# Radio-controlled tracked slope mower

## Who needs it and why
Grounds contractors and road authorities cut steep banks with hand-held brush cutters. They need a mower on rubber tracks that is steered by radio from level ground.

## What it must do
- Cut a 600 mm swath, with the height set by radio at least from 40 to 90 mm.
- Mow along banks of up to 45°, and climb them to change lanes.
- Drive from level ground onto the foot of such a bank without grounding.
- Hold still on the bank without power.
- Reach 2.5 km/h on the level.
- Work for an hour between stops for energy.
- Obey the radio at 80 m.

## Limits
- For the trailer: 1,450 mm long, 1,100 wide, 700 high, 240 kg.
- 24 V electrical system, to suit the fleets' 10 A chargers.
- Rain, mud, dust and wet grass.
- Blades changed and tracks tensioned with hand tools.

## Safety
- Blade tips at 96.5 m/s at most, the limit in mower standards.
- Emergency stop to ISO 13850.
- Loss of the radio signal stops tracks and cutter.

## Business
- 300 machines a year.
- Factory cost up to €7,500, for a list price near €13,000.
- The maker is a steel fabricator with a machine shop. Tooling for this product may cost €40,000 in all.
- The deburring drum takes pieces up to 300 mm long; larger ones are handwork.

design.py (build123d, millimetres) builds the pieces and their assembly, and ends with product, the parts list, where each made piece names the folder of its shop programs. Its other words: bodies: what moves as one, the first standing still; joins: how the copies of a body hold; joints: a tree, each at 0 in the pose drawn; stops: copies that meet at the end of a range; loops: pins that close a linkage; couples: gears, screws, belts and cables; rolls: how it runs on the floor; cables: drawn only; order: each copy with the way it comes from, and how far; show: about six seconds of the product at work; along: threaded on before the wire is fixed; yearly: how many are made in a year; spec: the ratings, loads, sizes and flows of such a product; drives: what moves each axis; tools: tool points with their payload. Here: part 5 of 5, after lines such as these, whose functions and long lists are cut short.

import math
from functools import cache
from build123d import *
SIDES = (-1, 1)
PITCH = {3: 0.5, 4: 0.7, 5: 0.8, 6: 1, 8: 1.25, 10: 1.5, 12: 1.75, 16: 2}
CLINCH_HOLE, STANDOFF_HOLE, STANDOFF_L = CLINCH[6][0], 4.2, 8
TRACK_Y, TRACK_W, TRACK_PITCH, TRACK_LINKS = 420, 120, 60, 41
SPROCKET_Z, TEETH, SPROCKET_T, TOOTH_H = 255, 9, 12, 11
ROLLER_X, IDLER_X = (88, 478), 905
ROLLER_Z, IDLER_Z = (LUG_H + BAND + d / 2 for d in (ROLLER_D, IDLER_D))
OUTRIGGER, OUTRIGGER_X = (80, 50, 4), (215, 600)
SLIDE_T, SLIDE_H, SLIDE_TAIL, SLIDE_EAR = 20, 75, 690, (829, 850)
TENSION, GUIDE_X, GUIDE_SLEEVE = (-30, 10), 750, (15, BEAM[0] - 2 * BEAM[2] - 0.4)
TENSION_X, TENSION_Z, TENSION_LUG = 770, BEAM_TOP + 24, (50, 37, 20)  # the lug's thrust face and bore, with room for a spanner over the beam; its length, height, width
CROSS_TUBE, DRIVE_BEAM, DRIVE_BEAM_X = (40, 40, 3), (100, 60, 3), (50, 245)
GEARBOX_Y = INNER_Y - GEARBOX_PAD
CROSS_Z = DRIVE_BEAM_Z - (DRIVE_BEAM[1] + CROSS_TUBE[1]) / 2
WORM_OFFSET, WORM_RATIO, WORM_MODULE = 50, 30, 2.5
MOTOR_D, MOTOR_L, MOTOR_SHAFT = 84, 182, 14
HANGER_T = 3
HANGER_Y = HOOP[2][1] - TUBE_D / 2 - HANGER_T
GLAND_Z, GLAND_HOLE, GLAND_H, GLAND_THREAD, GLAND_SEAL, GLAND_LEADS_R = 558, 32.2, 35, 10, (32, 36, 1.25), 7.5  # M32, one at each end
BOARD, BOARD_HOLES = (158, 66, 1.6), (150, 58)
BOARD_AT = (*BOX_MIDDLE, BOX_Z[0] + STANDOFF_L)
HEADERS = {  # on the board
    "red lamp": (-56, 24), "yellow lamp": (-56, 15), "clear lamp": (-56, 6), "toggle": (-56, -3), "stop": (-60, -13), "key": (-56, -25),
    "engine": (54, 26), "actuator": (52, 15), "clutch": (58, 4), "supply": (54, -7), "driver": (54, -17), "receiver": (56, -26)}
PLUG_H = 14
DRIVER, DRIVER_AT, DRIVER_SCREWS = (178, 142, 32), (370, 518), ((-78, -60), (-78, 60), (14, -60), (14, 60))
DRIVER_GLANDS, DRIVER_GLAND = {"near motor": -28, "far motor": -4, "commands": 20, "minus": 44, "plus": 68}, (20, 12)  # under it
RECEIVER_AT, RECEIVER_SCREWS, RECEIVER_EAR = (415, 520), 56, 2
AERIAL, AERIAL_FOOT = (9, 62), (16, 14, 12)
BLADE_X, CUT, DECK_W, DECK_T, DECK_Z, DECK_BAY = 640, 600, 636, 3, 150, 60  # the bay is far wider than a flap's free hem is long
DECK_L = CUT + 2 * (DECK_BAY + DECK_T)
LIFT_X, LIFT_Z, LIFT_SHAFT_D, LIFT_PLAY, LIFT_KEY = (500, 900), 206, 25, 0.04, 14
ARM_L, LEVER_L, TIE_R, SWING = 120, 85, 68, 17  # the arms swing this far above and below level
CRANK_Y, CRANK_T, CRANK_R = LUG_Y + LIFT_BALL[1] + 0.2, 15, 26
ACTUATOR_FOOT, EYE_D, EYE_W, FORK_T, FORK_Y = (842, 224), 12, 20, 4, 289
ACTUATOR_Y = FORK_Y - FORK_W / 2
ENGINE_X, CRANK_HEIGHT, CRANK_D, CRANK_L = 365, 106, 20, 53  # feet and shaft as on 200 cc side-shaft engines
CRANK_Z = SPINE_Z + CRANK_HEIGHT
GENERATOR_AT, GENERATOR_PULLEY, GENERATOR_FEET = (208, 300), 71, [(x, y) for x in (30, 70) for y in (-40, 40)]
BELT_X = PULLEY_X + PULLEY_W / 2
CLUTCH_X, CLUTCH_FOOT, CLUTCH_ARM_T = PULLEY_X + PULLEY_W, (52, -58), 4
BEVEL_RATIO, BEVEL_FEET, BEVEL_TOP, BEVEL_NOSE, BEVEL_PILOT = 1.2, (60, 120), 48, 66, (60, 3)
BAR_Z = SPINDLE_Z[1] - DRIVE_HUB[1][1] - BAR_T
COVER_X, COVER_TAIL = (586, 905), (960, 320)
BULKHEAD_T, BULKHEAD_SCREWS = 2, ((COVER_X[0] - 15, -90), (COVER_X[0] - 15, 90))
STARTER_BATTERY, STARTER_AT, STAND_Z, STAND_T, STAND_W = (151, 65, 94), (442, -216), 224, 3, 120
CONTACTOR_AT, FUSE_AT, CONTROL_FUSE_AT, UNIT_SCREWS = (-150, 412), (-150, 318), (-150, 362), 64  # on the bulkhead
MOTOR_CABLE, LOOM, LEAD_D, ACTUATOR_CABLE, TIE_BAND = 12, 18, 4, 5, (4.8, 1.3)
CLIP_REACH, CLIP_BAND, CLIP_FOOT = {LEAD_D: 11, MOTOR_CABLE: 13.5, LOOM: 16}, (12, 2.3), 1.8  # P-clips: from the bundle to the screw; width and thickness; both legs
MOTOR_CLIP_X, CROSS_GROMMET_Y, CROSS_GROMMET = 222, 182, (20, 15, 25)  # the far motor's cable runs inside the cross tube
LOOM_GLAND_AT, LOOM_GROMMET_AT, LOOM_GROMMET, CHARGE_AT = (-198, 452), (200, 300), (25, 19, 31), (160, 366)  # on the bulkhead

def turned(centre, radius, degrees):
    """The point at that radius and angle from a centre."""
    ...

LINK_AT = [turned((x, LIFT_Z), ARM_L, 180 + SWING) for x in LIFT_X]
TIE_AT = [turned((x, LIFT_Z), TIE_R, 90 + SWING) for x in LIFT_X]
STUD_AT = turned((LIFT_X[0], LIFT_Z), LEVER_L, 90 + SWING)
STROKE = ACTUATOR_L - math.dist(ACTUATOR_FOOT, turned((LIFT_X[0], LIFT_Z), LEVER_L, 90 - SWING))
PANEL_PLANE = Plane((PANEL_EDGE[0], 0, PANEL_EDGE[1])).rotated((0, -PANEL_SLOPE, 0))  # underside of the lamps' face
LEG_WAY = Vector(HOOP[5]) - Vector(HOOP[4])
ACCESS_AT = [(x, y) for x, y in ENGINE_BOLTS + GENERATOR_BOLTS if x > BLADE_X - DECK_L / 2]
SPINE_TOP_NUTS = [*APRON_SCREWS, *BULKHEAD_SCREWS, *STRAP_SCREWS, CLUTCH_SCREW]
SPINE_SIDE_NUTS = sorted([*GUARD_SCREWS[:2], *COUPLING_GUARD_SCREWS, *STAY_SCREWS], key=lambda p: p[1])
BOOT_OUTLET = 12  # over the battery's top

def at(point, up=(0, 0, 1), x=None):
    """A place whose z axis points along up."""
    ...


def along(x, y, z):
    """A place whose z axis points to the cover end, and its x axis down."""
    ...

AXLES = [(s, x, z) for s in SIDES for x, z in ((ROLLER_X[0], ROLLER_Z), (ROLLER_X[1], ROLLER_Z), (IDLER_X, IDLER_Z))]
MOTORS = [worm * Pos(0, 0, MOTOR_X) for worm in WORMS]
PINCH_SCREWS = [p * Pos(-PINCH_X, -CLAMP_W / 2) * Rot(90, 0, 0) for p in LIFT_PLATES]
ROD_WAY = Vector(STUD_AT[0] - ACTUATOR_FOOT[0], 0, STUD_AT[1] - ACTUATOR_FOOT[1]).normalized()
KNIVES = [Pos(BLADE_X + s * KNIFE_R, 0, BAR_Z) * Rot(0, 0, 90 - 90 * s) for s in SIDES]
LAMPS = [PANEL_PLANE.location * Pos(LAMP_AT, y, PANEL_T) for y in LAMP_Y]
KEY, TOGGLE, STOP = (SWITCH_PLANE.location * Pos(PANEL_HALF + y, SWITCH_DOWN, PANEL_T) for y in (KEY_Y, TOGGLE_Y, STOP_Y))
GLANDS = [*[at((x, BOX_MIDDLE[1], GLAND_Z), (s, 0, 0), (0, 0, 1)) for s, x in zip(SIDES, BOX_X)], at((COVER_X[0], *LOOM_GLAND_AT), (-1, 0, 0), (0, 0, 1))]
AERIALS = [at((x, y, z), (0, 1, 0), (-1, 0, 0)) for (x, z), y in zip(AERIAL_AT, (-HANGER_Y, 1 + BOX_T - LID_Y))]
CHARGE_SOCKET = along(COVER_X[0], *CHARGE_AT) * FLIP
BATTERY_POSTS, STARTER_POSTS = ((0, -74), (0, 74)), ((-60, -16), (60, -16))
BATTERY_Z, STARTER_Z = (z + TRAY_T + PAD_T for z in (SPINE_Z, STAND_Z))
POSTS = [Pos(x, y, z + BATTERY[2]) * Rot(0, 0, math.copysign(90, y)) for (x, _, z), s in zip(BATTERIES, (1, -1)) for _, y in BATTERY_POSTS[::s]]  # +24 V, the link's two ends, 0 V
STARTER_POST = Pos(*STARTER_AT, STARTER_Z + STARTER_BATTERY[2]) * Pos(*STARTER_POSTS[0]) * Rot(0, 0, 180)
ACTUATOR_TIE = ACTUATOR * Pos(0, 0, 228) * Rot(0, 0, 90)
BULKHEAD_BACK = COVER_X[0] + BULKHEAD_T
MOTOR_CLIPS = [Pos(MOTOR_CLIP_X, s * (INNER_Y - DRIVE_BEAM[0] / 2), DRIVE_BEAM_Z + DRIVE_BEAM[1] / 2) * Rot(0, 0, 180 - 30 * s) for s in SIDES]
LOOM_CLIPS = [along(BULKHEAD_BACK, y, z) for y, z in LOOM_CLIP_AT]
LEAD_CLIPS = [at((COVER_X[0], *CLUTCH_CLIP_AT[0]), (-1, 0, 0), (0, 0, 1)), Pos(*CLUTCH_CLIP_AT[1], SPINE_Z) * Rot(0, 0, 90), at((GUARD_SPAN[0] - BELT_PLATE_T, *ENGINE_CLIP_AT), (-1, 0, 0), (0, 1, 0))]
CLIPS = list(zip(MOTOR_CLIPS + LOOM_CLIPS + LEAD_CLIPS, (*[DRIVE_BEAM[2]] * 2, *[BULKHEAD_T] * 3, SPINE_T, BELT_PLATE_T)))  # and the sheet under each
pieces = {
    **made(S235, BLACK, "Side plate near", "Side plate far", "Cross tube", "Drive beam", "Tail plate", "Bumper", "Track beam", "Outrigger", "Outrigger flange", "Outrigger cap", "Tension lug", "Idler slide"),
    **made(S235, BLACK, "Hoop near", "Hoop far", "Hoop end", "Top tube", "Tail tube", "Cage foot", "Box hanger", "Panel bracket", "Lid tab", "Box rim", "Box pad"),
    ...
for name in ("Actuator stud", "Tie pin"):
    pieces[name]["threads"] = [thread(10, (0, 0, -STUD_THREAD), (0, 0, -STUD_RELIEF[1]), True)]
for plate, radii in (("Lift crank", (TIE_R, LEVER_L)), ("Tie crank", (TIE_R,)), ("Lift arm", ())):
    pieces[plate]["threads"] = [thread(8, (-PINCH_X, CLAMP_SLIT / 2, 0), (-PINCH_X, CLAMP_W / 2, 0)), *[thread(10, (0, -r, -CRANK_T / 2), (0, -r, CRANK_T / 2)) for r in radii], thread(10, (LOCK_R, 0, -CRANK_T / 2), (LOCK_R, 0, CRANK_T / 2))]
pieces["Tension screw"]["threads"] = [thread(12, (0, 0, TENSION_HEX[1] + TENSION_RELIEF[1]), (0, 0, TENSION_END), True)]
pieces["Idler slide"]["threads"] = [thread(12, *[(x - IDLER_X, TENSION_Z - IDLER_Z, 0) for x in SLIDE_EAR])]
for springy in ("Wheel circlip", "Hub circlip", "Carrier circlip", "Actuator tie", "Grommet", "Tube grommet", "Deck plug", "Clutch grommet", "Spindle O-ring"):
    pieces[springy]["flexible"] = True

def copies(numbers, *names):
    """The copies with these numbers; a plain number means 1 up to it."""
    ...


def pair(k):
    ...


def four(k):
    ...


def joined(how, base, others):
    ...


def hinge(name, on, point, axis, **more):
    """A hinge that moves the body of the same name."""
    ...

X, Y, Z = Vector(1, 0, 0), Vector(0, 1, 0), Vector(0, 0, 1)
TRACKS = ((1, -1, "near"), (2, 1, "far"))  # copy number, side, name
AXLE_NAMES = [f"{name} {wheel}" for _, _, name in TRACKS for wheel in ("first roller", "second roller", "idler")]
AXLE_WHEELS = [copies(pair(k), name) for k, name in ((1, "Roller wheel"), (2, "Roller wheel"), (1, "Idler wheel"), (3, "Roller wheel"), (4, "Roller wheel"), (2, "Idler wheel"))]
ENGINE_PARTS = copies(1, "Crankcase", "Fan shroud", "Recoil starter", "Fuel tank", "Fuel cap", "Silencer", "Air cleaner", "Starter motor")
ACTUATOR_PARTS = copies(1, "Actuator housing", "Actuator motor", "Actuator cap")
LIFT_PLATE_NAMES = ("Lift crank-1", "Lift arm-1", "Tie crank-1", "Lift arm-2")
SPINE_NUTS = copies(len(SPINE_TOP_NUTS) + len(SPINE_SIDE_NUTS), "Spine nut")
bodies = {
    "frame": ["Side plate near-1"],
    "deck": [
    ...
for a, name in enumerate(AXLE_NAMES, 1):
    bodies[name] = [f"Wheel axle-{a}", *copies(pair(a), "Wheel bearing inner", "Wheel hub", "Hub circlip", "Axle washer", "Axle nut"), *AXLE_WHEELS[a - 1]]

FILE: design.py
lift_at = [(x, 0, z) for x, z in (*LINK_AT, *TIE_AT, STUD_AT, ACTUATOR_FOOT)]
joints = [
    hinge("first crank", "frame", lift_at[0], Y, range=[0, 2 * SWING]),
    hinge("deck", "first crank", (LIFT_X[0], 0, LIFT_Z), Y, range=[-2 * SWING, 0]),
    hinge("second crank", "deck", (LIFT_X[1], 0, LIFT_Z), Y, range=[0, 2 * SWING]),
    hinge("tie", "first crank", (TIE_AT[0][0], -CRANK_Y - CRANK_T, TIE_AT[0][1]), Y, range=[-2 * SWING, 0]),
    hinge("actuator", "deck", (ACTUATOR_FOOT[0], -ACTUATOR_Y, ACTUATOR_FOOT[1]), Y, range=[0, 2]),
    {"name": "lift", "type": "slide", "on": "actuator", "moves": "lift", "at": [STUD_AT[0], -ACTUATOR_Y, STUD_AT[1]], "axis": list(ROD_WAY), "range": [-STROKE, 0]},  # cuts 31 to 101 high; its end switches lie 1 mm further apart
    hinge("cutter", "deck", (BLADE_X, 0, DECK_Z), -Z),  # clockwise from above
    hinge("crankshaft", "deck", (ENGINE_X, 0, CRANK_Z), X),
    hinge("generator", "deck", (BELT_X, *GENERATOR_AT), X),
    *[hinge(name, "cutter", knife.position, Z, slack=True) for name, knife in zip(("first knife", "second knife"), KNIVES)],
]
loops = [
    {"between": ["frame", "second crank"], "at": list(lift_at[1]), "axis": list(Y)},
    {"between": ["tie", "second crank"], "at": [TIE_AT[1][0], -CRANK_Y - CRANK_T, TIE_AT[1][1]], "axis": list(Y)},
    {"between": ["lift", "first crank"], "at": [STUD_AT[0], -ACTUATOR_Y, STUD_AT[1]], "axis": list(Y)},
]
couples = [
    # The engine drives the cutter through the clutch, which is taken as engaged
    {"follows": "crankshaft", "drive": "cutter", "ratio": BEVEL_RATIO, "between": ["Bevel pinion-1", "Bevel wheel-1"], "unit": True},
    {"follows": "generator", "drive": "crankshaft", "between": ["Generator rotor-1", "Crank pulley-1"], "belt": "Belt-1"},
]
stops = []
drives = [
    {"joint": "lift", "by": ["Actuator housing-1", "Actuator rod-1"], "rated": 2500, "peak": 3000, "speed": 7, "brake": True},
    {"joint": "cutter", "by": ["Crankcase-1", "Crankshaft-1"], "rated": 13, "peak": 15, "speed": 18000, "brake": True},  # with the generator unloaded; the brake is the clutch's
]
joins = [
    *[j for k, _, name in TRACKS for j in joined("weld", f"Side plate {name}-1", [*copies(1, "Cross tube", "Tail plate", "Bumper"), f"Drive beam-{k}"])],
    *joined("weld", "Cross tube-1", copies(2, "Drive beam")), ["Tail plate-1", "Bumper-1", "weld"],
    *joined("weld", "Guard rod-1", copies(2, "Guard plate")),
    *[j for k, _, name in TRACKS for j in joined("weld", f"Hoop {name}-1", ["Top tube-1", "Tail tube-1", f"Cage foot-{k}", f"Hoop end-{k}"])],
    ["Box hanger-1", "Hoop near-1", "weld"], ["Panel bracket-1", "Hoop far-1", "weld"], ["Lid tab-1", "Top tube-1", "weld"],
    *joined("weld", "Control box-1", [*copies(2, "Box end"), "Box rim-1", "Box pad-1"]), *joined("weld", "Box rim-1", copies(2, "Box end")),
    *joined("weld", "Deck-1", [*copies(1, "Spine", "Generator shelf", "Battery stand", "Deck rail", "Actuator lug"), *copies(2, "Deck rib"), *copies(4, "Shaft lug")]), *joined("weld", "Belt plate-1", copies(1, "Spine", "Generator shelf")),
    *joined("weld", "Spine-1", ["Generator shelf-1", *copies(2, "Deck rib")]), *joined("weld", "Deck rail-1", copies([1, 3], "Shaft lug")),
    *[j for k in (1, 2) for j in joined("weld", f"Deck rib-{k}", copies(pair(k), "Shaft lug"))], ["Deck rib-2", "Actuator lug-1", "weld"],
    *[[f"Wheel hub-{n}", wheel, "press"] for a in range(1, 7) for n, wheel in zip(pair(a), AXLE_WHEELS[a - 1])],
    *[j for a in range(1, 7) for n in pair(a) for j in ([f"Wheel bearing inner-{n}", f"Wheel axle-{a}", "press"], [f"Wheel circlip-{n}", f"Bearing boss-{a}", "snap"], [f"Hub circlip-{n}", f"Wheel hub-{n}", "snap"])],
    *[[f"Carrier bearing inner-{n}", shaft, "press"] for n, shaft in enumerate([*copies(2, "Sprocket shaft"), "Spindle-1"], 1)],
    # Seals, wrapped bushes and ribbed plugs are sold oversize, and are drawn as fitted
    *[[f"{part}-{n}", housing, how] for n, housing in enumerate([*copies(2, "Bearing carrier"), "Spindle housing-1"], 1) for part, how in (("Carrier seal", "press"), ("Carrier circlip", "snap"))],
    *[[f"Shaft bush-{n}", f"Shaft lug-{n}", "press"] for n in range(1, 5)],
    *[j for n, plate in enumerate(LIFT_PLATE_NAMES, 1) for j in ([f"Arm bush-{n}", plate, "press"], [plate, f"Lift shaft-{(n + 1) // 2}", "clamp"])],
    *joined("press", "Bumper-1", copies(2, "Bumper plug")), *joined("press", "Battery-1", copies(2, "Terminal boot")), ["Terminal boot-3", "Battery-2", "press"],
    ["Starter fuse-1", "Starter battery-1", "press"],  # only its cover is drawn; the terminal's own screw holds it
    # Clinch nuts and standoffs are pressed in, and the sheet flows into their undercut
    *[[f"Cap nut-{n}", f"Outrigger-{k}", "press"] for k in range(1, 5) for n in pair(k)],
    *[j for sheet, nuts in (("Spine", SPINE_NUTS), ("Generator shelf", ["Shelf nut-1"]), ("Battery stand", copies(2, "Stand nut")), ("Bulkhead", copies(2, "Bulkhead nut")), ("Cover stay", copies(2, "Stay nut"))) for j in joined("press", f"{sheet}-1", nuts)],
    *[j for sheet, nuts in (("Red cover", copies(2, "Shield nut")), ("Panel", copies(4, "Panel nut")), ("Box lid", ["Lid nut-1"]), ("Control box", copies(4, "Standoff"))) for j in joined("press", f"{sheet}-1", nuts)],
    *joined("press", "Box hanger-1", [*copies(6, "Driver nut"), *copies(pair(3), "Standoff")]), *joined("press", "Deck-1", copies(4, "Carrier nut")), *joined("press", "Spine-1", copies(4, "Bevel nut")),
    *[[f"Clip nut-{n}", sheet, "press"] for n, sheet in enumerate([*copies(2, "Drive beam"), *["Bulkhead-1"] * 3, "Spine-1", "Belt plate-1"], 1)],
    ["Actuator clip-1", "Actuator stud-1", "snap"], ["Actuator clip-2", "Actuator pin-1", "snap"], *[[f"Tension clip-{k}", f"Tension screw-{k}", "snap"] for k in (1, 2)],
    ["Clutch grommet-1", "Clutch field-1", "snap"], ["Spindle O-ring-1", "Spindle housing-1", "snap"],
    ["Grommet-1", "Bulkhead-1", "snap"], *joined("snap", "Cross tube-1", copies(2, "Tube grommet")), *joined("snap", "Deck-1", copies(len(ACCESS_AT), "Deck plug")),
    ["Battery pad-1", "Battery tray-1", "glue"], ["Starter pad-1", "Starter tray-1", "glue"], ["Box gasket-1", "Box rim-1", "glue"],
    *[j for holder, numbers in (("Battery tray", pair(1)), ("Battery strap", range(3, 7)), ("Starter tray", pair(4)), ("Starter strap", four(3))) for j in joined("glue", f"{holder}-1", copies(numbers, "Foam pad"))],
    ["Actuator tie-1", "Actuator housing-1", "tie"],
    ["Coupling-1", "Bevel pinion-1", "clamp"], ["Coupling-1", "Drive shaft-1", "clamp"],
]

for k, s, name in TRACKS:
    sprocket, worm, slide, screw, lock = (f"{name} {what}" for what in ("sprocket", "worm", "idler slide", "tension screw", "lock nut"))
    bodies[sprocket] = [*copies([k], "Sprocket", "Drive hub", "Sprocket shaft", "Shaft spacer", "Gearbox key", "Hub key", "Worm wheel", "Hollow shaft", "Carrier bearing inner"), *copies([k, k + 3], "End washer", "End bolt"), *copies(four(k), "Hub bolt")]
    bodies[worm] = copies([k], "Worm", "Motor rotor")
    bodies[slide] = [f"Idler slide-{k}", f"Bearing boss-{3 * k}", *copies(pair(3 * k), "Wheel bearing outer", "Wheel circlip")]
    bodies[screw], bodies[lock] = copies([k], "Tension screw", "Tension clip"), [f"Tension nut-{k}"]
    run_back = 360 * (1 - TENSION[0]) / PITCH[12]
    joints += [
        hinge(sprocket, "frame", (0, s * TRACK_Y, SPROCKET_Z), Y),
        hinge(worm, "frame", (0, s * GEARBOX_Y, SPROCKET_Z + WORM_OFFSET), X),
        # Its nut is run back for setting, and then locks it against the slide's ear. A new track is tight before the outer stop
        hinge(screw, "frame", (TENSION_X, s * TRACK_Y, TENSION_Z), -X, range=[360 * t / PITCH[12] for t in TENSION], after={lock: run_back}),
        {**hinge(lock, screw, (SLIDE_EAR[0], s * TRACK_Y, TENSION_Z), -X, range=[0, run_back]), "type": "screw", "pitch": PITCH[12]},
        {"name": slide, "type": "slide", "on": "frame", "moves": slide, "at": [GUIDE_X, s * TRACK_Y, ROLLER_Z], "axis": list(X), "range": list(TENSION)}]
    couples += [
        {"follows": worm, "drive": sprocket, "ratio": -WORM_RATIO, "between": [f"Worm-{k}", f"Worm wheel-{k}"], "unit": True},
        {"follows": slide, "drive": screw, "ratio": PITCH[12] / 360, "between": [f"Idler slide-{k}", f"Tension screw-{k}"]}]
    for a in range(3 * k - 3, 3 * k):
        _, x, z = AXLES[a]
        joints.append(hinge(AXLE_NAMES[a], slide if x == IDLER_X else "frame", (x, s * TRACK_Y, z), Y))
        couples.append({"follows": AXLE_NAMES[a], "drive": sprocket, "between": [AXLE_WHEELS[a][0], f"Sprocket-{k}"], "belt": f"Track-{k}"})
    stops += [{"joint": slide, "at": end, "between": [f"Idler slide-{k}", f"Guide sleeve-{k}"]} for end in TENSION]
    # 2.6 N m x 30 x 72%. Mowing along a bank takes under half of that; a 45 degree climb takes 75 N m, for minutes only.
    drives.append({"joint": sprocket, "by": [f"Motor stator-{k}", f"Motor rotor-{k}"], "rated": 56, "peak": 112, "speed": 600, "brake": True})
    joins += joined("weld", f"Track beam-{k}", [*copies([3 * k - 2, 3 * k - 1], "Bearing boss"), *copies(pair(k), "Outrigger"), f"Tension lug-{k}"])
    joins += [[f"Outrigger flange-{n}", f"Outrigger-{n}", "weld"] for n in pair(k)] + [[f"Bearing boss-{3 * k}", f"Idler slide-{k}", "weld"]]


# ---- Order of assembly ----

def put(names, way=None, travel=40):
    names = [names] if isinstance(names, str) else names
    return {"put": names} if way is None else {"put": names, "from": list(way), "travel": travel}


def led(names, *moves):
    """Put in by several moves, listed from its place outward."""
    return {"put": [names] if isinstance(names, str) else names, "path": [list(move) for move in moves]}


def in_turn(way, travel, *names):
    """One after the other, all from the same side."""
    return [put(name, way, travel) for name in names]


def built(name, steps, way, travel):
    """Built aside, then put in as one."""
    return [{"group": name, "steps": steps}, put("@" + name, way, travel)]


def up(place):
    return Plane(place).z_dir


def clip_steps(clip, n):
    return in_turn(up(CLIPS[n - 1][0]), 12, clip, f"Clip screw-{n}")


def gland_steps(n):
    way = up(GLANDS[n - 1])
    return [*in_turn(way, 14, f"Gland seal-{n}", f"Gland-{n}"), put(f"Gland nut-{n}", -way, 10)]


def wheel_steps(a):
    """The inner wheel waits in its place for the axle, which comes from outside with its bearings on."""
    def wheel(n, way):
        return {"group": f"wheel {n}", "steps": [put(AXLE_WHEELS[a - 1][1 - n % 2]), put(f"Wheel hub-{n}", way), put(f"Hub circlip-{n}", -way, 10)]}

    s = AXLES[a - 1][0]
    (inner, outer), out = pair(a)[::s], Y * s
    axle = [put(f"Wheel axle-{a}"), *[put(copies([n], "Wheel bearing inner", "Wheel bearing outer"), Y * e, 70) for n, e in zip(pair(a), SIDES)]]
    return [
        put(f"Wheel circlip-{inner}", -out, 10), wheel(inner, -out), led(f"@wheel {inner}", out * -13, Z * -150), *built(f"axle {a}", axle, out, 130),
        put(f"Wheel circlip-{outer}", out, 60), wheel(outer, out), put(f"@wheel {outer}", out, 60), *[step for n, e in zip(pair(a), SIDES) for step in in_turn(Y * e, 25, f"Axle washer-{n}", f"Axle nut-{n}")]]


def track_frame_steps(k, s):
    out = Y * s
    return [
        put(f"Track beam-{k}"), put(copies([3 * k - 2, 3 * k - 1], "Bearing boss"), out, 60), put([*copies(pair(k), "Outrigger"), f"Tension lug-{k}"], Z), led(copies(four(k), "Cap nut"), Z * -6, out * 30), put(copies(pair(k), "Outrigger flange"), -out),
        put(f"Tension screw-{k}", X, 60), put(f"Tension clip-{k}", Z, 15), put(f"Tension nut-{k}", X, 35),
        *built(f"idler slide {k}", [put(f"Idler slide-{k}"), put(f"Bearing boss-{3 * k}", out, 60), put(f"Guide sleeve-{k}", out, 25), *wheel_steps(3 * k)], X, 120),
        put(f"Guide bolt-{k}", out, 45), put(f"Guide nut-{k}", -out, 20), *wheel_steps(3 * k - 2), *wheel_steps(3 * k - 1),
        put(copies(pair(k), "Outrigger cap"), Z), put(copies(four(k), "Cap bolt"), Z, 20)]


def carrier_steps(k, out):
    return [
        put(f"Bearing carrier-{k}"), *in_turn(out, 35, copies([k], "Carrier bearing inner", "Carrier bearing outer"), f"Carrier circlip-{k}", f"Carrier seal-{k}"),
        put(f"Sprocket shaft-{k}", out, 140), put(f"Shaft spacer-{k}", -out, 110)]


def track_drive_steps(k, s):
    out = Y * s
    gearbox = [*copies([k], "Gearbox case", "Worm", "Worm wheel", "Hollow shaft", "Worm seal", "Worm cap"), *copies(pair(k), "Output bearing", "Output seal", "Worm bearing", "Oil plug")]
    motor = [*copies([k], "Motor shield", "Motor barrel", "Motor tail", "Motor stator", "Hall sensor ring", "Motor brake", "Motor rotor"), *copies(pair(k), "Motor bearing")]
    return [
        {"group": f"gearmotor {k}", "steps": [put(gearbox), put(motor, X), *[led(copies(pair(2 * k - n), "Motor bolt"), X * -22, Y * 40 * e) for n, e in ((1, 1), (0, -1))]]}, led(f"@gearmotor {k}", out * -6, X * -480),
        *built(f"carrier {k}", carrier_steps(k, out), out, 110), put(copies(four(k), "Carrier screw"), out, 30), put(copies(pair(k), "Gearbox bolt"), -Z, 18),
        *in_turn(-out, 50, f"Gearbox key-{k}", f"End washer-{k + 3}", f"End bolt-{k + 3}"),
        *in_turn(out, 45, *copies([k], "Drive hub", "Hub key", "End washer", "End bolt", "Sprocket"), copies(four(k), "Hub bolt"))]


def lift_steps(k, crank):
    steps = [put(f"Lift shaft-{k}", -Y, 640)]
    for n, plate, s in zip(pair(k), (crank, f"Lift arm-{k}"), SIDES):
        inner = [put(plate), put(f"Arm bush-{n}", Y * s, 15), put(f"Link pin-{n}", Y * s, 20)] + ([put("Actuator stud-1", Y, 15)] if n == 1 else [])
        steps += [*built(f"lift plate {n}", inner, Y * s, 30), *in_turn(Y * s, 22, *copies([n], "Lift key", "Lift washer", "Lift bolt")), put(f"Pinch screw-{n}", up(PINCH_SCREWS[n - 1]), 32)]
    return steps


def switch_steps(name, knob, place):
    return [put(copies(1, f"{name} collar", f"{name} {knob}"), up(place), 20), *in_turn(-up(place), 20, f"{name} nut-1", f"{name} contacts-1")]


spindle_steps = [put("Spindle housing-1"), put("Carrier seal-3", Z, 30), put("Spindle O-ring-1", Z, 20), put("Spindle-1", -Z, 190), *in_turn(Z, 160, copies([3], "Carrier bearing inner", "Carrier bearing outer"), "Carrier circlip-3", "Spindle spacer-1")]
cutter_steps = [  # the housing's bolts are tightened last, when the spindle stands in the bevel gearbox
    put(copies(1, "Bevel case", "Bevel wheel", "Bevel pinion"), Z, 70), put(copies(4, "Bevel bolt"), Z, 22),
    *built("spindle", [*spindle_steps, put("Gearbox key-3", Z, 50)], -Z, 220), put("Spindle screw-1", Z, 115), put(copies(4, "Carrier bolt"), -Z, 22),
    *in_turn(-Z, 45, *copies([3], "Drive hub", "Hub key", "End washer", "End bolt")), put("Coupling-1", -X, 35),
    *built("drive shaft", [put("Drive shaft-1"), put(copies(2, "Drive key"), -Z, 10)], -X, 35)]
engine_steps = [
    {"group": "engine", "steps": [put([*ENGINE_PARTS, "Crankshaft-1"]), *in_turn(X, 60, "Crank pulley-1", copies(1, "Clutch field", "Clutch rotor"), "Crank screw-1"), put("Clutch grommet-1", Z, 12)]}, led("@engine", X * -40, Z * 200),
    put(copies(4, "Engine bolt"), -Z, 130), *[led(copies([k, k + 2], "Engine nut"), Z * 10, Y * s * 150) for k, s, _ in TRACKS], *in_turn(Z, 22, "Clutch sleeve-1", "Clutch bolt-1"),
    put(copies(1, "Generator case", "Generator rotor"), Y, 140), put(copies(4, "Generator bolt"), -Z, 110),
    {"put": ["Belt-1"], "in_place": "wound"},  # the belt is endless, and passes between the coupling's hubs
    put(copies(len(ACCESS_AT), "Deck plug"), -Z, 10)]
bulkhead_steps = [
    put("Bulkhead-1"), put(copies(2, "Bulkhead nut"), -Z, 10), put(copies((3, 4), "Clip nut"), -X, 10), put("Clip nut-5", X, 10), *gland_steps(3),
    put(copies(1, "Grommet", "Contactor", "Main fuse", "Control fuse"), X, 20), put(copies(6, "Unit screw"), -X, 12), put("Charging socket-1", -X, 15), put("Charging socket nut-1", X, 12),
    *clip_steps("Loom clip-1", 3), *clip_steps("Loom clip-2", 4), *clip_steps("Lead clip-1", 5)]
battery_steps = [
    *in_turn(Z, 30, "Battery tray-1", "Battery pad-1", copies((1, 2, 7, 8), "Foam pad"), copies(2, "Battery"), "Starter battery-1", [*copies(3, "Terminal boot"), "Starter fuse-1"]),
    *built("strap", [put("Battery strap-1"), put(copies(range(3, 7), "Foam pad"), X, 45)], Z, 190), *built("starter strap", [put("Starter strap-1"), put(copies(four(3), "Foam pad"), X, 45)], Z, 110), put(copies(4, "Strap bolt"), Z, 18),
    *built("bulkhead", bulkhead_steps, Z, 200), put(copies(2, "Bulkhead bolt"), Z, 14),
    *built("stay", [put("Cover stay-1"), put(copies(2, "Stay nut"), -Z, 10)], Z, 70), *[put(copies(pair(k), "Stay bolt"), Y * s, 14) for k, s, _ in TRACKS]]
top, flank = len(SPINE_TOP_NUTS), len(SPINE_SIDE_NUTS) // 2 + 1
spine_steps = [put("Spine-1"), put([*SPINE_NUTS[:top], *copies(4, "Bevel nut"), "Clip nut-6"], -Z, 10), put(SPINE_NUTS[top:top + flank], Y, 10), put(SPINE_NUTS[top + flank:], -Y, 10)]
deck_steps = [
    put("Deck-1"), put([*copies(4, "Carrier nut"), *copies(2, "Deck rib")], Z), *built("spine", spine_steps, Z, 45), *built("shelf", [put("Generator shelf-1"), put("Shelf nut-1", -Y, 10)], Z, 30),
    *built("stand", [put("Battery stand-1"), put(copies(2, "Stand nut"), -Z, 10)], Z, 30), *in_turn(Z, 100, copies(4, "Shaft lug"), ["Deck rail-1", "Actuator lug-1"]),
    *built("belt plate", [put("Belt plate-1"), put("Clip nut-7", X, 10)], Z, 30), *clip_steps("Lead clip-2", 6), *clip_steps("Lead clip-3", 7),
    *[put(copies([k, k + 2], "Shaft bush", "Shaft bush ball"), Y * s, 20) for k, s, _ in TRACKS],
    *[step for k, s, _ in TRACKS for step in (*in_turn(X * s, 20, f"Flap-{k}", f"Flap strip-{k}", copies(range(5 * k - 4, 5 * k + 1), "Flap bolt")), put(copies(range(5 * k - 4, 5 * k + 1), "Flap nut"), X * -s, 12))],
    *in_turn(Z, 30, "Starter tray-1", "Starter pad-1"), *cutter_steps, *engine_steps, *lift_steps(1, "Lift crank-1"), *lift_steps(2, "Tie crank-1"),
    *in_turn(-Y, 25, "Tie bar-1", copies(2, "Tie pin")),
    {"put": [*ACTUATOR_PARTS, "Actuator rod-1"], "turn": {"at": [STUD_AT[0], 0, STUD_AT[1]], "axis": list(-Y), "angle": 8}, "from": list(Y), "travel": 28},
    put("Actuator pin-1", Y, 40), put(copies(2, "Actuator clip"), Z, 15), {"put": ["Actuator tie-1"], "in_place": "tied"}, *battery_steps, put("Apron-1", -X, 45), put(copies(2, "Apron bolt"), Z, 14)]
panel_steps = [
    put("Panel-1"), *[put(copies(pair(k), "Panel nut"), Y * -s, 10) for k, s, _ in TRACKS], *[put([f"Lamp base-{n}", f"{lens} lens-1"], PANEL_PLANE.z_dir, 15) for n, lens in enumerate(("Red", "Yellow", "Clear"), 1)], put(copies(6, "Lamp screw"), -PANEL_PLANE.z_dir, 10),
    *switch_steps("Stop button", "head", STOP), *switch_steps("Key switch", "key", KEY), *switch_steps("Toggle switch", "lever", TOGGLE)]
box_steps = [
    put("Control box-1"), *in_turn(Z, 65, copies(2, "Box end"), "Box rim-1"), put("Box pad-1", -Y), put(copies(4, "Standoff"), -Z, 10), *gland_steps(1), *gland_steps(2),
    put("Control board-1", Z, 70), put(copies(4, "Board screw"), Z, 8), *in_turn(Z, 10, "Box gasket-1", copies(3, "Lid washer"))]
cage_steps = [
    put("Hoop near-1"), *in_turn(Y, 30, ["Top tube-1", "Tail tube-1"], "Hoop far-1"), *[put(f"Cage foot-{k}", (LEG_WAY.X, s * LEG_WAY.Y, LEG_WAY.Z), 15) for k, s, _ in TRACKS], put(copies(2, "Hoop end"), -Z, 110),
    *built("hanger", [put("Box hanger-1"), put(copies(6, "Driver nut"), Y, 10), put(copies(pair(3), "Standoff"), -Y, 10)], -Z, 30), put(["Panel bracket-1", "Lid tab-1"], -Z, 30),
    *built("panel", panel_steps, -X, 150), *[put(copies(pair(k), "Panel bolt"), Y * s, 12) for k, s, _ in TRACKS],
    *built("control box", box_steps, Y, 60), put(copies(2, "Box bolt"), -Y, 12), *built("lid", [put("Box lid-1"), put("Lid nut-1", -Z, 10), put("Aerial-2", Y, 10), put("Aerial screw-2", -Y, 12)], Y, 110), put(copies(4, "Lid bolt"), Z, 14),
    *in_turn(-Y, 45, "Motor driver-1", [*copies(4, "Driver screw"), *copies(2, "Ear screw")]), *in_turn(Y, 20, "Receiver-1", copies(2, "Receiver screw"), "Aerial-1"), put("Aerial screw-1", -Y, 12)]

order = [put("Side plate near-1"), *in_turn(Y, 30, ["Cross tube-1", "Tail plate-1"], "Side plate far-1"), put("Bumper-1", X), put(copies(2, "Tube grommet"), Z, 10)]
for k, s, _ in TRACKS:
    order += [*built(f"drive beam {k}", [put(f"Drive beam-{k}"), led(f"Clip nut-{k}", Z * -6, X * 40)], Z, 40), *clip_steps(f"Cable clip-{k}", k)]
    order += [put(f"Bumper plug-{k}", Y * s, 15), *built(f"track frame {k}", track_frame_steps(k, s), Y * s, 60), led(copies(range(8 * k - 7, 8 * k + 1), "Outrigger bolt"), Y * -s * 120, Z * 300)]
# The deck is lowered tail first, pushed under the tail plate and swung down
order += [{"group": "deck", "steps": deck_steps}, {**led("@deck", X * -45, Z * 320), "turn": {"at": [BLADE_X + DECK_L / 2, 0, DECK_Z], "axis": list(Y), "angle": 11}}]
for k, s, _ in TRACKS:
    order += [put(copies([k, k + 2], "Link bolt"), Y * s, 28), *track_drive_steps(k, s), {"put": [f"Track-{k}"], "in_place": "wound"}]  # the track is endless, and goes on with the idler run in
order += [
    *built("guard", [put("Guard rod-1"), put(copies(2, "Guard plate"), Z, 10)], -Z, 30), put(copies(4, "Guard bolt"), -Z, 18),
    *built("cage", cage_steps, Z, 420), put(copies(4, "Foot bolt"), Z, 28), put(copies(4, "Foot nut"), -Z, 15),
    put(copies(2, "Arm lock bolt"), Z, 45), put(copies(2, "Arm lock nut"), -Z, 35),
    *[step for k, s, _ in TRACKS for step in (put(copies(pair(k), "Hoop bolt"), Y * s), put(copies(pair(k), "Hoop nut"), Y * -s, 12))],
    # Guards and cover go on last, so they come off with the cage in place
    led("Belt guard-1", X * 40, Z * 165, Y * -15, Z * 280), led("Coupling guard-1", Z * 166, Y * 480),
    led(copies((1, 2, 4, 5), "Belt guard bolt"), Y * -12, Z * 280, X * 30, Z * 160), led(copies((3, 6, 7), "Belt guard bolt"), Y * 12, Z * 300),
    *built("cover", [put("Red cover-1"), put(copies(2, "Shield nut"), -Y, 10)], X, 560), put(copies(4, "Cover bolt"), Z, 12), *in_turn(Y, 15, "Heat shield-1", copies(2, "Shield bolt")),
    *built("blade", [put("Blade bar-1"), *in_turn(-Z, 40, copies(2, "Knife"), copies(2, "Knife bush"), copies(2, "Knife bolt")), *in_turn(Z, 25, copies(2, "Knife washer"), copies(2, "Knife nut"))], -Z, 60), put(copies(four(3), "Hub bolt"), -Z, 22)]



def cable(d, colour, *legs):
    """Through legs (body, station, station, ...). It passes a point from neighbour to neighbour, and a place along its z axis."""
    stations = [(body, station) for body, *rest in legs for station in rest]
    points = [station.position if isinstance(station, Location) else Vector(station) for _, station in stations]
    through = []
    for k, (body, station) in enumerate(stations):
        way = (points[min(k + 1, len(points) - 1)] - points[max(k - 1, 0)]).normalized()
        if isinstance(station, Location):
            way = up(station) * math.copysign(1, up(station).dot(way))
        through.append([body, list(points[k]), list(way)])
    return {"d": d, "finish": f"{colour} plastic", "through": through}


def in_gland(n, high, across):
    """The inner and the outer end of a hole in a gland's insert."""
    return [GLANDS[n - 1] * Pos(high, across, z) for z in (-GLAND_THREAD, GLAND_H)]


def from_board(header, gland, angle):
    """From a plug on the board out through the hole that lies at this angle from the top of a gland. Its cores are not drawn singly"""
    return [(Pos(*BOARD_AT) * Pos(*HEADERS[header], BOARD[2] + PLUG_H)).position, *in_gland(gland, *turned((0, 0), GLAND_LEADS_R, angle))]


def in_clip(clip, bundle, across=0, high=0):
    """Both edges of a P-clip, toward its +y."""
    return [clip * Pos(across - CLIP_REACH[bundle], s * CLIP_BAND[0] / 2, bundle / 2 + CLIP_BAND[1] - 0.1 + high) * Rot(90, 0, 0) for s in SIDES]


def from_generator(across):
    """From its tail, through the bulkhead's grommet."""
    return [along(BELT_X + 152, GENERATOR_AT[0] + across, GENERATOR_AT[1]), along(COVER_X[0] + BULKHEAD_T / 2, LOOM_GROMMET_AT[0] + across, LOOM_GROMMET_AT[1])]


def in_loom(across, high):
    return [place for clip in LOOM_CLIPS for place in in_clip(clip, LOOM, across, high)[::-1]]


def in_cross_tube(s):
    """Aslant through a grommet, and on along the tube's floor."""
    radius, steep, mouth = 39, 75, CROSS_Z + (CROSS_TUBE[1] - CROSS_TUBE[2]) / 2
    centre = turned((CROSS_GROMMET_Y, mouth), radius, 90 + steep)
    arc = [(turned(centre, radius, a - 90), turned((0, 0), 1, a)) for a in (steep, steep / 2, 0)]
    return [at((OUTRIGGER_X[0], s * y, z), (0, s * dy, dz)) for (y, z), (dy, dz) in arc]


def from_boot(post):
    return [post * along(x, 0, BOOT_OUTLET) for x in (3, 16)]


def stud(unit_at, height, s):
    return (BULKHEAD_BACK + height + 10, unit_at[0] + 12 * s, unit_at[1])


def on_switch(place, deep):
    return place * Pos(0, 0, -13 - deep)


def under_driver(gland):
    return Pos(DRIVER_AT[0] + DRIVER_GLANDS[gland], -HANGER_Y - HANGER_T - DRIVER[2] / 2, DRIVER_AT[1] - DRIVER[1] / 2 - DRIVER_GLAND[1])


MINUS, COIL = (POSTS[3] * Pos(3, 0, 7)).position, (BULKHEAD_BACK + 44, CONTACTOR_AT[0], CONTACTOR_AT[1] + 25)
STARTER_MINUS = Vector(*STARTER_AT, STARTER_Z + STARTER_BATTERY[2] + 5) + Vector(STARTER_POSTS[1])
MOTOR_TAILS = [motor * Pos(0, 0, MOTOR_L) for motor in MOTORS]
AERIAL_LEADS = [p * along(s * AERIAL_FOOT[0] / 2, 0, AERIAL_FOOT[2] / 2) for p, s in zip(AERIALS, SIDES)]
AERIAL_SOCKETS = [along(RECEIVER_AT[0] + s * 14, STANDOFF_L + 7 - HANGER_T - HANGER_Y, RECEIVER_AT[1] + 12) for s in SIDES]
IN_ACTUATOR_TIE = ACTUATOR_TIE * Pos(18 + ACTUATOR_CABLE / 2, 0, 0)

# Rails
#   24 V traction, 100 A: two 12 V 20 Ah batteries in series -> 100 A fuse -> bus, fed by the 28 V 43 A generator too -> contactor -> motor driver; all 16 mm2.
#   24 V control, 10 A: bus -> 15 A control fuse -> board's fuse -> key switch. The charging socket (10 A) feeds the batteries through the control fuse.
#   24 V run: key switch -> stop button -> watchdog relay. It feeds the contactor's coil, the driver's enable input, the clutch, the actuator and the coils of the
#     starter and ignition relays: without it the drives drop, all brakes set, the ignition is earthed and the starter is dead. The controller reads it back.
#     Two timers hold that relay in, one kept up by the receiver's pulses and one by the controller's; the stop button's second contact lies in its coil.
#   5 V, 1 A: the board's converter -> controller, timers, receiver, actuator's potentiometer.
#   12 V engine, 100 A when cranking: starter battery, charged by the engine's coil -> 150 A fuse on its terminal -> starter, 16 mm2.
# Loads and inputs
#   Track motors (40 A, 80 A peak), their Hall sensors and brakes: motor driver, which draws 90 A at most; one cable each of 3 x 6 mm2 and 7 x 0.5 mm2.
#   Motor driver's commands, enable and precharge: board header "driver". Receiver, with two aerials: "receiver". Contactor's coil (0.3 A): "supply".
#   Actuator (4 A) and its potentiometer: two reversing relays, "actuator". Clutch (2 A): transistor, "clutch".
#   Starter solenoid and ignition: two relays, "engine". Lamps (0.1 A each): transistors, their own headers.
#   Stop button: "stop". Key switch: "key". Cutter's toggle switch: "toggle".
# Cables from frame to deck hang in a bight between two glands or clips, which pays out the lift's 70 mm.
cables = [
    cable(8, "red", ("deck", *from_boot(POSTS[1]), (775, 129, 432), *from_boot(POSTS[2])[::-1])),
    cable(8, "red", ("deck", *from_boot(POSTS[0]), (725, -132, 412), (690, -155, 364), (655, -161, 336), stud(FUSE_AT, 26, -1))),
    cable(8, "red", ("deck", stud(FUSE_AT, 26, 1), (637, -129, 342), (646, -125, 364), (652, -128, 384), stud(CONTACTOR_AT, 58, 1))),
    cable(4, "red", ("deck", stud(FUSE_AT, 26, 1), stud(CONTROL_FUSE_AT, 26, 1))),
    cable(3, "red", ("deck", stud(CONTROL_FUSE_AT, 26, -1), (630, -182, 385), (632, -187, 416), (632, -173, 435), COIL)),
    cable(3, "black", ("deck", COIL, (661, -144, 448), (701, -133, 452), (776, -101, 442), MINUS)),
    cable(8, "red", ("deck", stud(CONTACTOR_AT, 58, -1), (649, -183, 433), (631, -193, 445), *in_gland(3, -3, 5.5), (494, -170, 390), (486, -218, 333)), ("frame", (443, -296, 359), (432, -310, 387), under_driver("plus"))),
    cable(8, "black", ("deck", MINUS, (803, -125, 430), (750, -185, 440), (670, -205, 449), *in_gland(3, -3, -5.5), (511, -197, 422), (475, -212, 340)), ("frame", (431, -290, 383), (420, -300, 402), under_driver("minus"))),
    cable(8, "red", ("deck", *from_generator(4.2), (625, 200, 330), (622, 190, 400), (605, 160, 443), *in_loom(4.2, -2.2), (613, -98, 443), (645, -119, 428), stud(CONTACTOR_AT, 58, 1))),
    cable(8, "black", ("deck", *from_generator(-4.2), (643, 186, 329), (649, 197, 402), (618, 179, 456), *in_loom(-4.2, -2.2), (627, -112, 465), (714, -123, 467), (784, -97, 448), MINUS)),
    cable(5, "black", ("deck", CHARGE_SOCKET * Pos(0, 0, -13), (627, 161, 388), (618, 152, 434), *in_loom(0, 5.4), (612, -102, 451), (624, -132, 443), COIL)),
    cable(MOTOR_CABLE, "black", ("frame", under_driver("near motor"), (347, -285, 340), MOTOR_TAILS[0])),
    cable(MOTOR_CABLE, "black", ("frame", under_driver("far motor"), (364, -299, 347), (332, -317, 268), (285, -316, 226), *in_clip(MOTOR_CLIPS[0], MOTOR_CABLE)[::-1], (214, -207, 192), *in_cross_tube(-1), *in_cross_tube(1)[::-1], (214, 207, 192), *in_clip(MOTOR_CLIPS[1], MOTOR_CABLE)[::-1], (322, 314, 207), (352, 301, 267), MOTOR_TAILS[1])),
    cable(8, "red", ("deck", *from_boot(STARTER_POST), (332, -224, 340), (307, -204, 353), (273, -157, 388), along(ENGINE_X - 133, -140, CRANK_Z + 47))),
    cable(8, "black", ("deck", STARTER_MINUS, (494, -197, 335), (469, -161, 337), (422, -146, 327), (364, -135, 323), (338, -115, 324), (320, -82, 328))),
    cable(3.5, "black", ("frame", *from_board("receiver", 2, 90), (431, -237, 560), (457, -246, 546), (455, -258, 522), along(RECEIVER_AT[0] + 14, AERIAL_SOCKETS[1].position.Y, RECEIVER_AT[1] - 8))),
    cable(2.5, "black", ("frame", AERIAL_SOCKETS[0], (371, -263, 526), (314, -265, 501), (231, -267, 484), AERIAL_LEADS[0])),
    cable(2.5, "black", ("frame", AERIAL_SOCKETS[1], (465, -252, 538), (477, -216, 547), (479, -177, 561), (489, -163, 571), AERIAL_LEADS[1])),
    cable(5, "black", ("frame", *from_board("driver", 2, 150), (421, -231, 527), (422, -229, 462), (407, -245, 413), (394, -276, 405), under_driver("commands"))),
    cable(5.5, "black", ("frame", *from_board("supply", 2, 30), (434, -225, 542), (446, -217, 489), (439, -199, 422)), ("deck", (492, -185, 412), (530, -196, 450), *in_gland(3, 6.5, 0)[::-1], (621, -185, 453), COIL)),

    cable(LEAD_D, "black", ("frame", *from_board("clutch", 2, 210), (420, -212, 520), (433, -176, 426), (462, -160, 321)), ("deck", (526, -150, 383), (560, -152, 372), (576, -170, 318), (581, -168, 283), *in_clip(LEAD_CLIPS[0], LEAD_D), at((582, -124, 268), Y), (574, -107, 264), (552, -102, 258), *in_clip(LEAD_CLIPS[1], LEAD_D), (467, -92, 269), (473, -55, 318), along(CLUTCH_X + 66, -45, CRANK_Z - 24))),
    cable(ACTUATOR_CABLE, "black", ("frame", *from_board("actuator", 2, 330), (448, -224, 571), (520, -232, 544), (556, -244, 470)), ("actuator", (555, -253, 380), (548, -257, 305), (582, -240, 271), IN_ACTUATOR_TIE, IN_ACTUATOR_TIE * Pos(0, 0, -120), (821, -236, 231), (845, -244, 237), (850, -259, 250), (833, -275, 262))),
    cable(LEAD_D, "black", ("frame", *from_board("engine", 2, 270), (423, -208, 528), (408, -186, 449)), ("deck", (362, -182, 357), (343, -141, 336), *in_clip(LEAD_CLIPS[2], LEAD_D)[::-1], (322, -124, 431), (266, -138, 427), (223, -148, 410))),
    cable(3, "black", ("frame", *from_board("red lamp", 1, 90), (107, -200, 557), (118, -152, 554), (131, -90, 545), (132, 88, 536), (124, 129, 552), LAMPS[0])),
    cable(3, "black", ("frame", *from_board("yellow lamp", 1, 30), (105, -201, 563), (119, -148, 558), (135, -90, 548), (133, -41, 546), (122, -12, 559), LAMPS[1])),
    cable(3, "black", ("frame", *from_board("clear lamp", 1, 150), (104, -204, 548), (111, -160, 555), LAMPS[2])),
    cable(3, "black", ("frame", *from_board("toggle", 1, 330), (95, -209, 555), (96, -148, 533), (132, 0, 515), (125, 87, 509), (105, 123, 513), on_switch(TOGGLE, 22))),
    cable(5.5, "black", ("frame", *from_board("stop", 1, 210), (96, -209, 541), (100, -146, 519), (125, -14, 504), (115, 28, 508), on_switch(STOP, 34))),
    cable(4.6, "black", ("frame", *from_board("key", 1, 270), (102, -225, 543), (102, -186, 517), (126, -120, 507), (132, 170, 504), (117, 220, 508), on_switch(KEY, 34))),
]

product = {
    "name": "Radio-controlled tracked slope mower",
    "yearly": 300,
    "pieces": pieces,
    "bodies": bodies,
    "joins": joins,
    "joints": joints,
    "stops": stops,
    "loops": loops,
    "couples": couples,
    "drives": drives,
    "rolls": {"along": list(X), "wheels": [[f"{name} sprocket", f"Sprocket-{k}"] for k, _, name in TRACKS], "driven_by": "near sprocket"},
    "tools": [{"on": "Blade bar-1", "at": [BLADE_X, 0, BAR_Z], "payload_kg": 0}],
    "cables": cables,
    "order": order,
    "show": [
        {"light": True, "seconds": 0.3},
        {"move": {"lift": -STROKE, "cutter": 1080}, "seconds": 1.5, "steady": True},
        {"move": {"near sprocket": 360, "far sprocket": 360, "cutter": 3240}, "seconds": 2.5, "steady": True},
        {"move": {"lift": 0, "cutter": 4320}, "seconds": 1.5, "steady": True}],
    "spec": {
        "grams": 212000,
        "size": [1290, 988, 623],
        "volts": 24,
        "loads": [{"joint": "near sprocket", "newton_metres": 86}, {"joint": "cutter", "newton_metres": 15}]},  # starting up a 45 degree bank; the engine's most
}
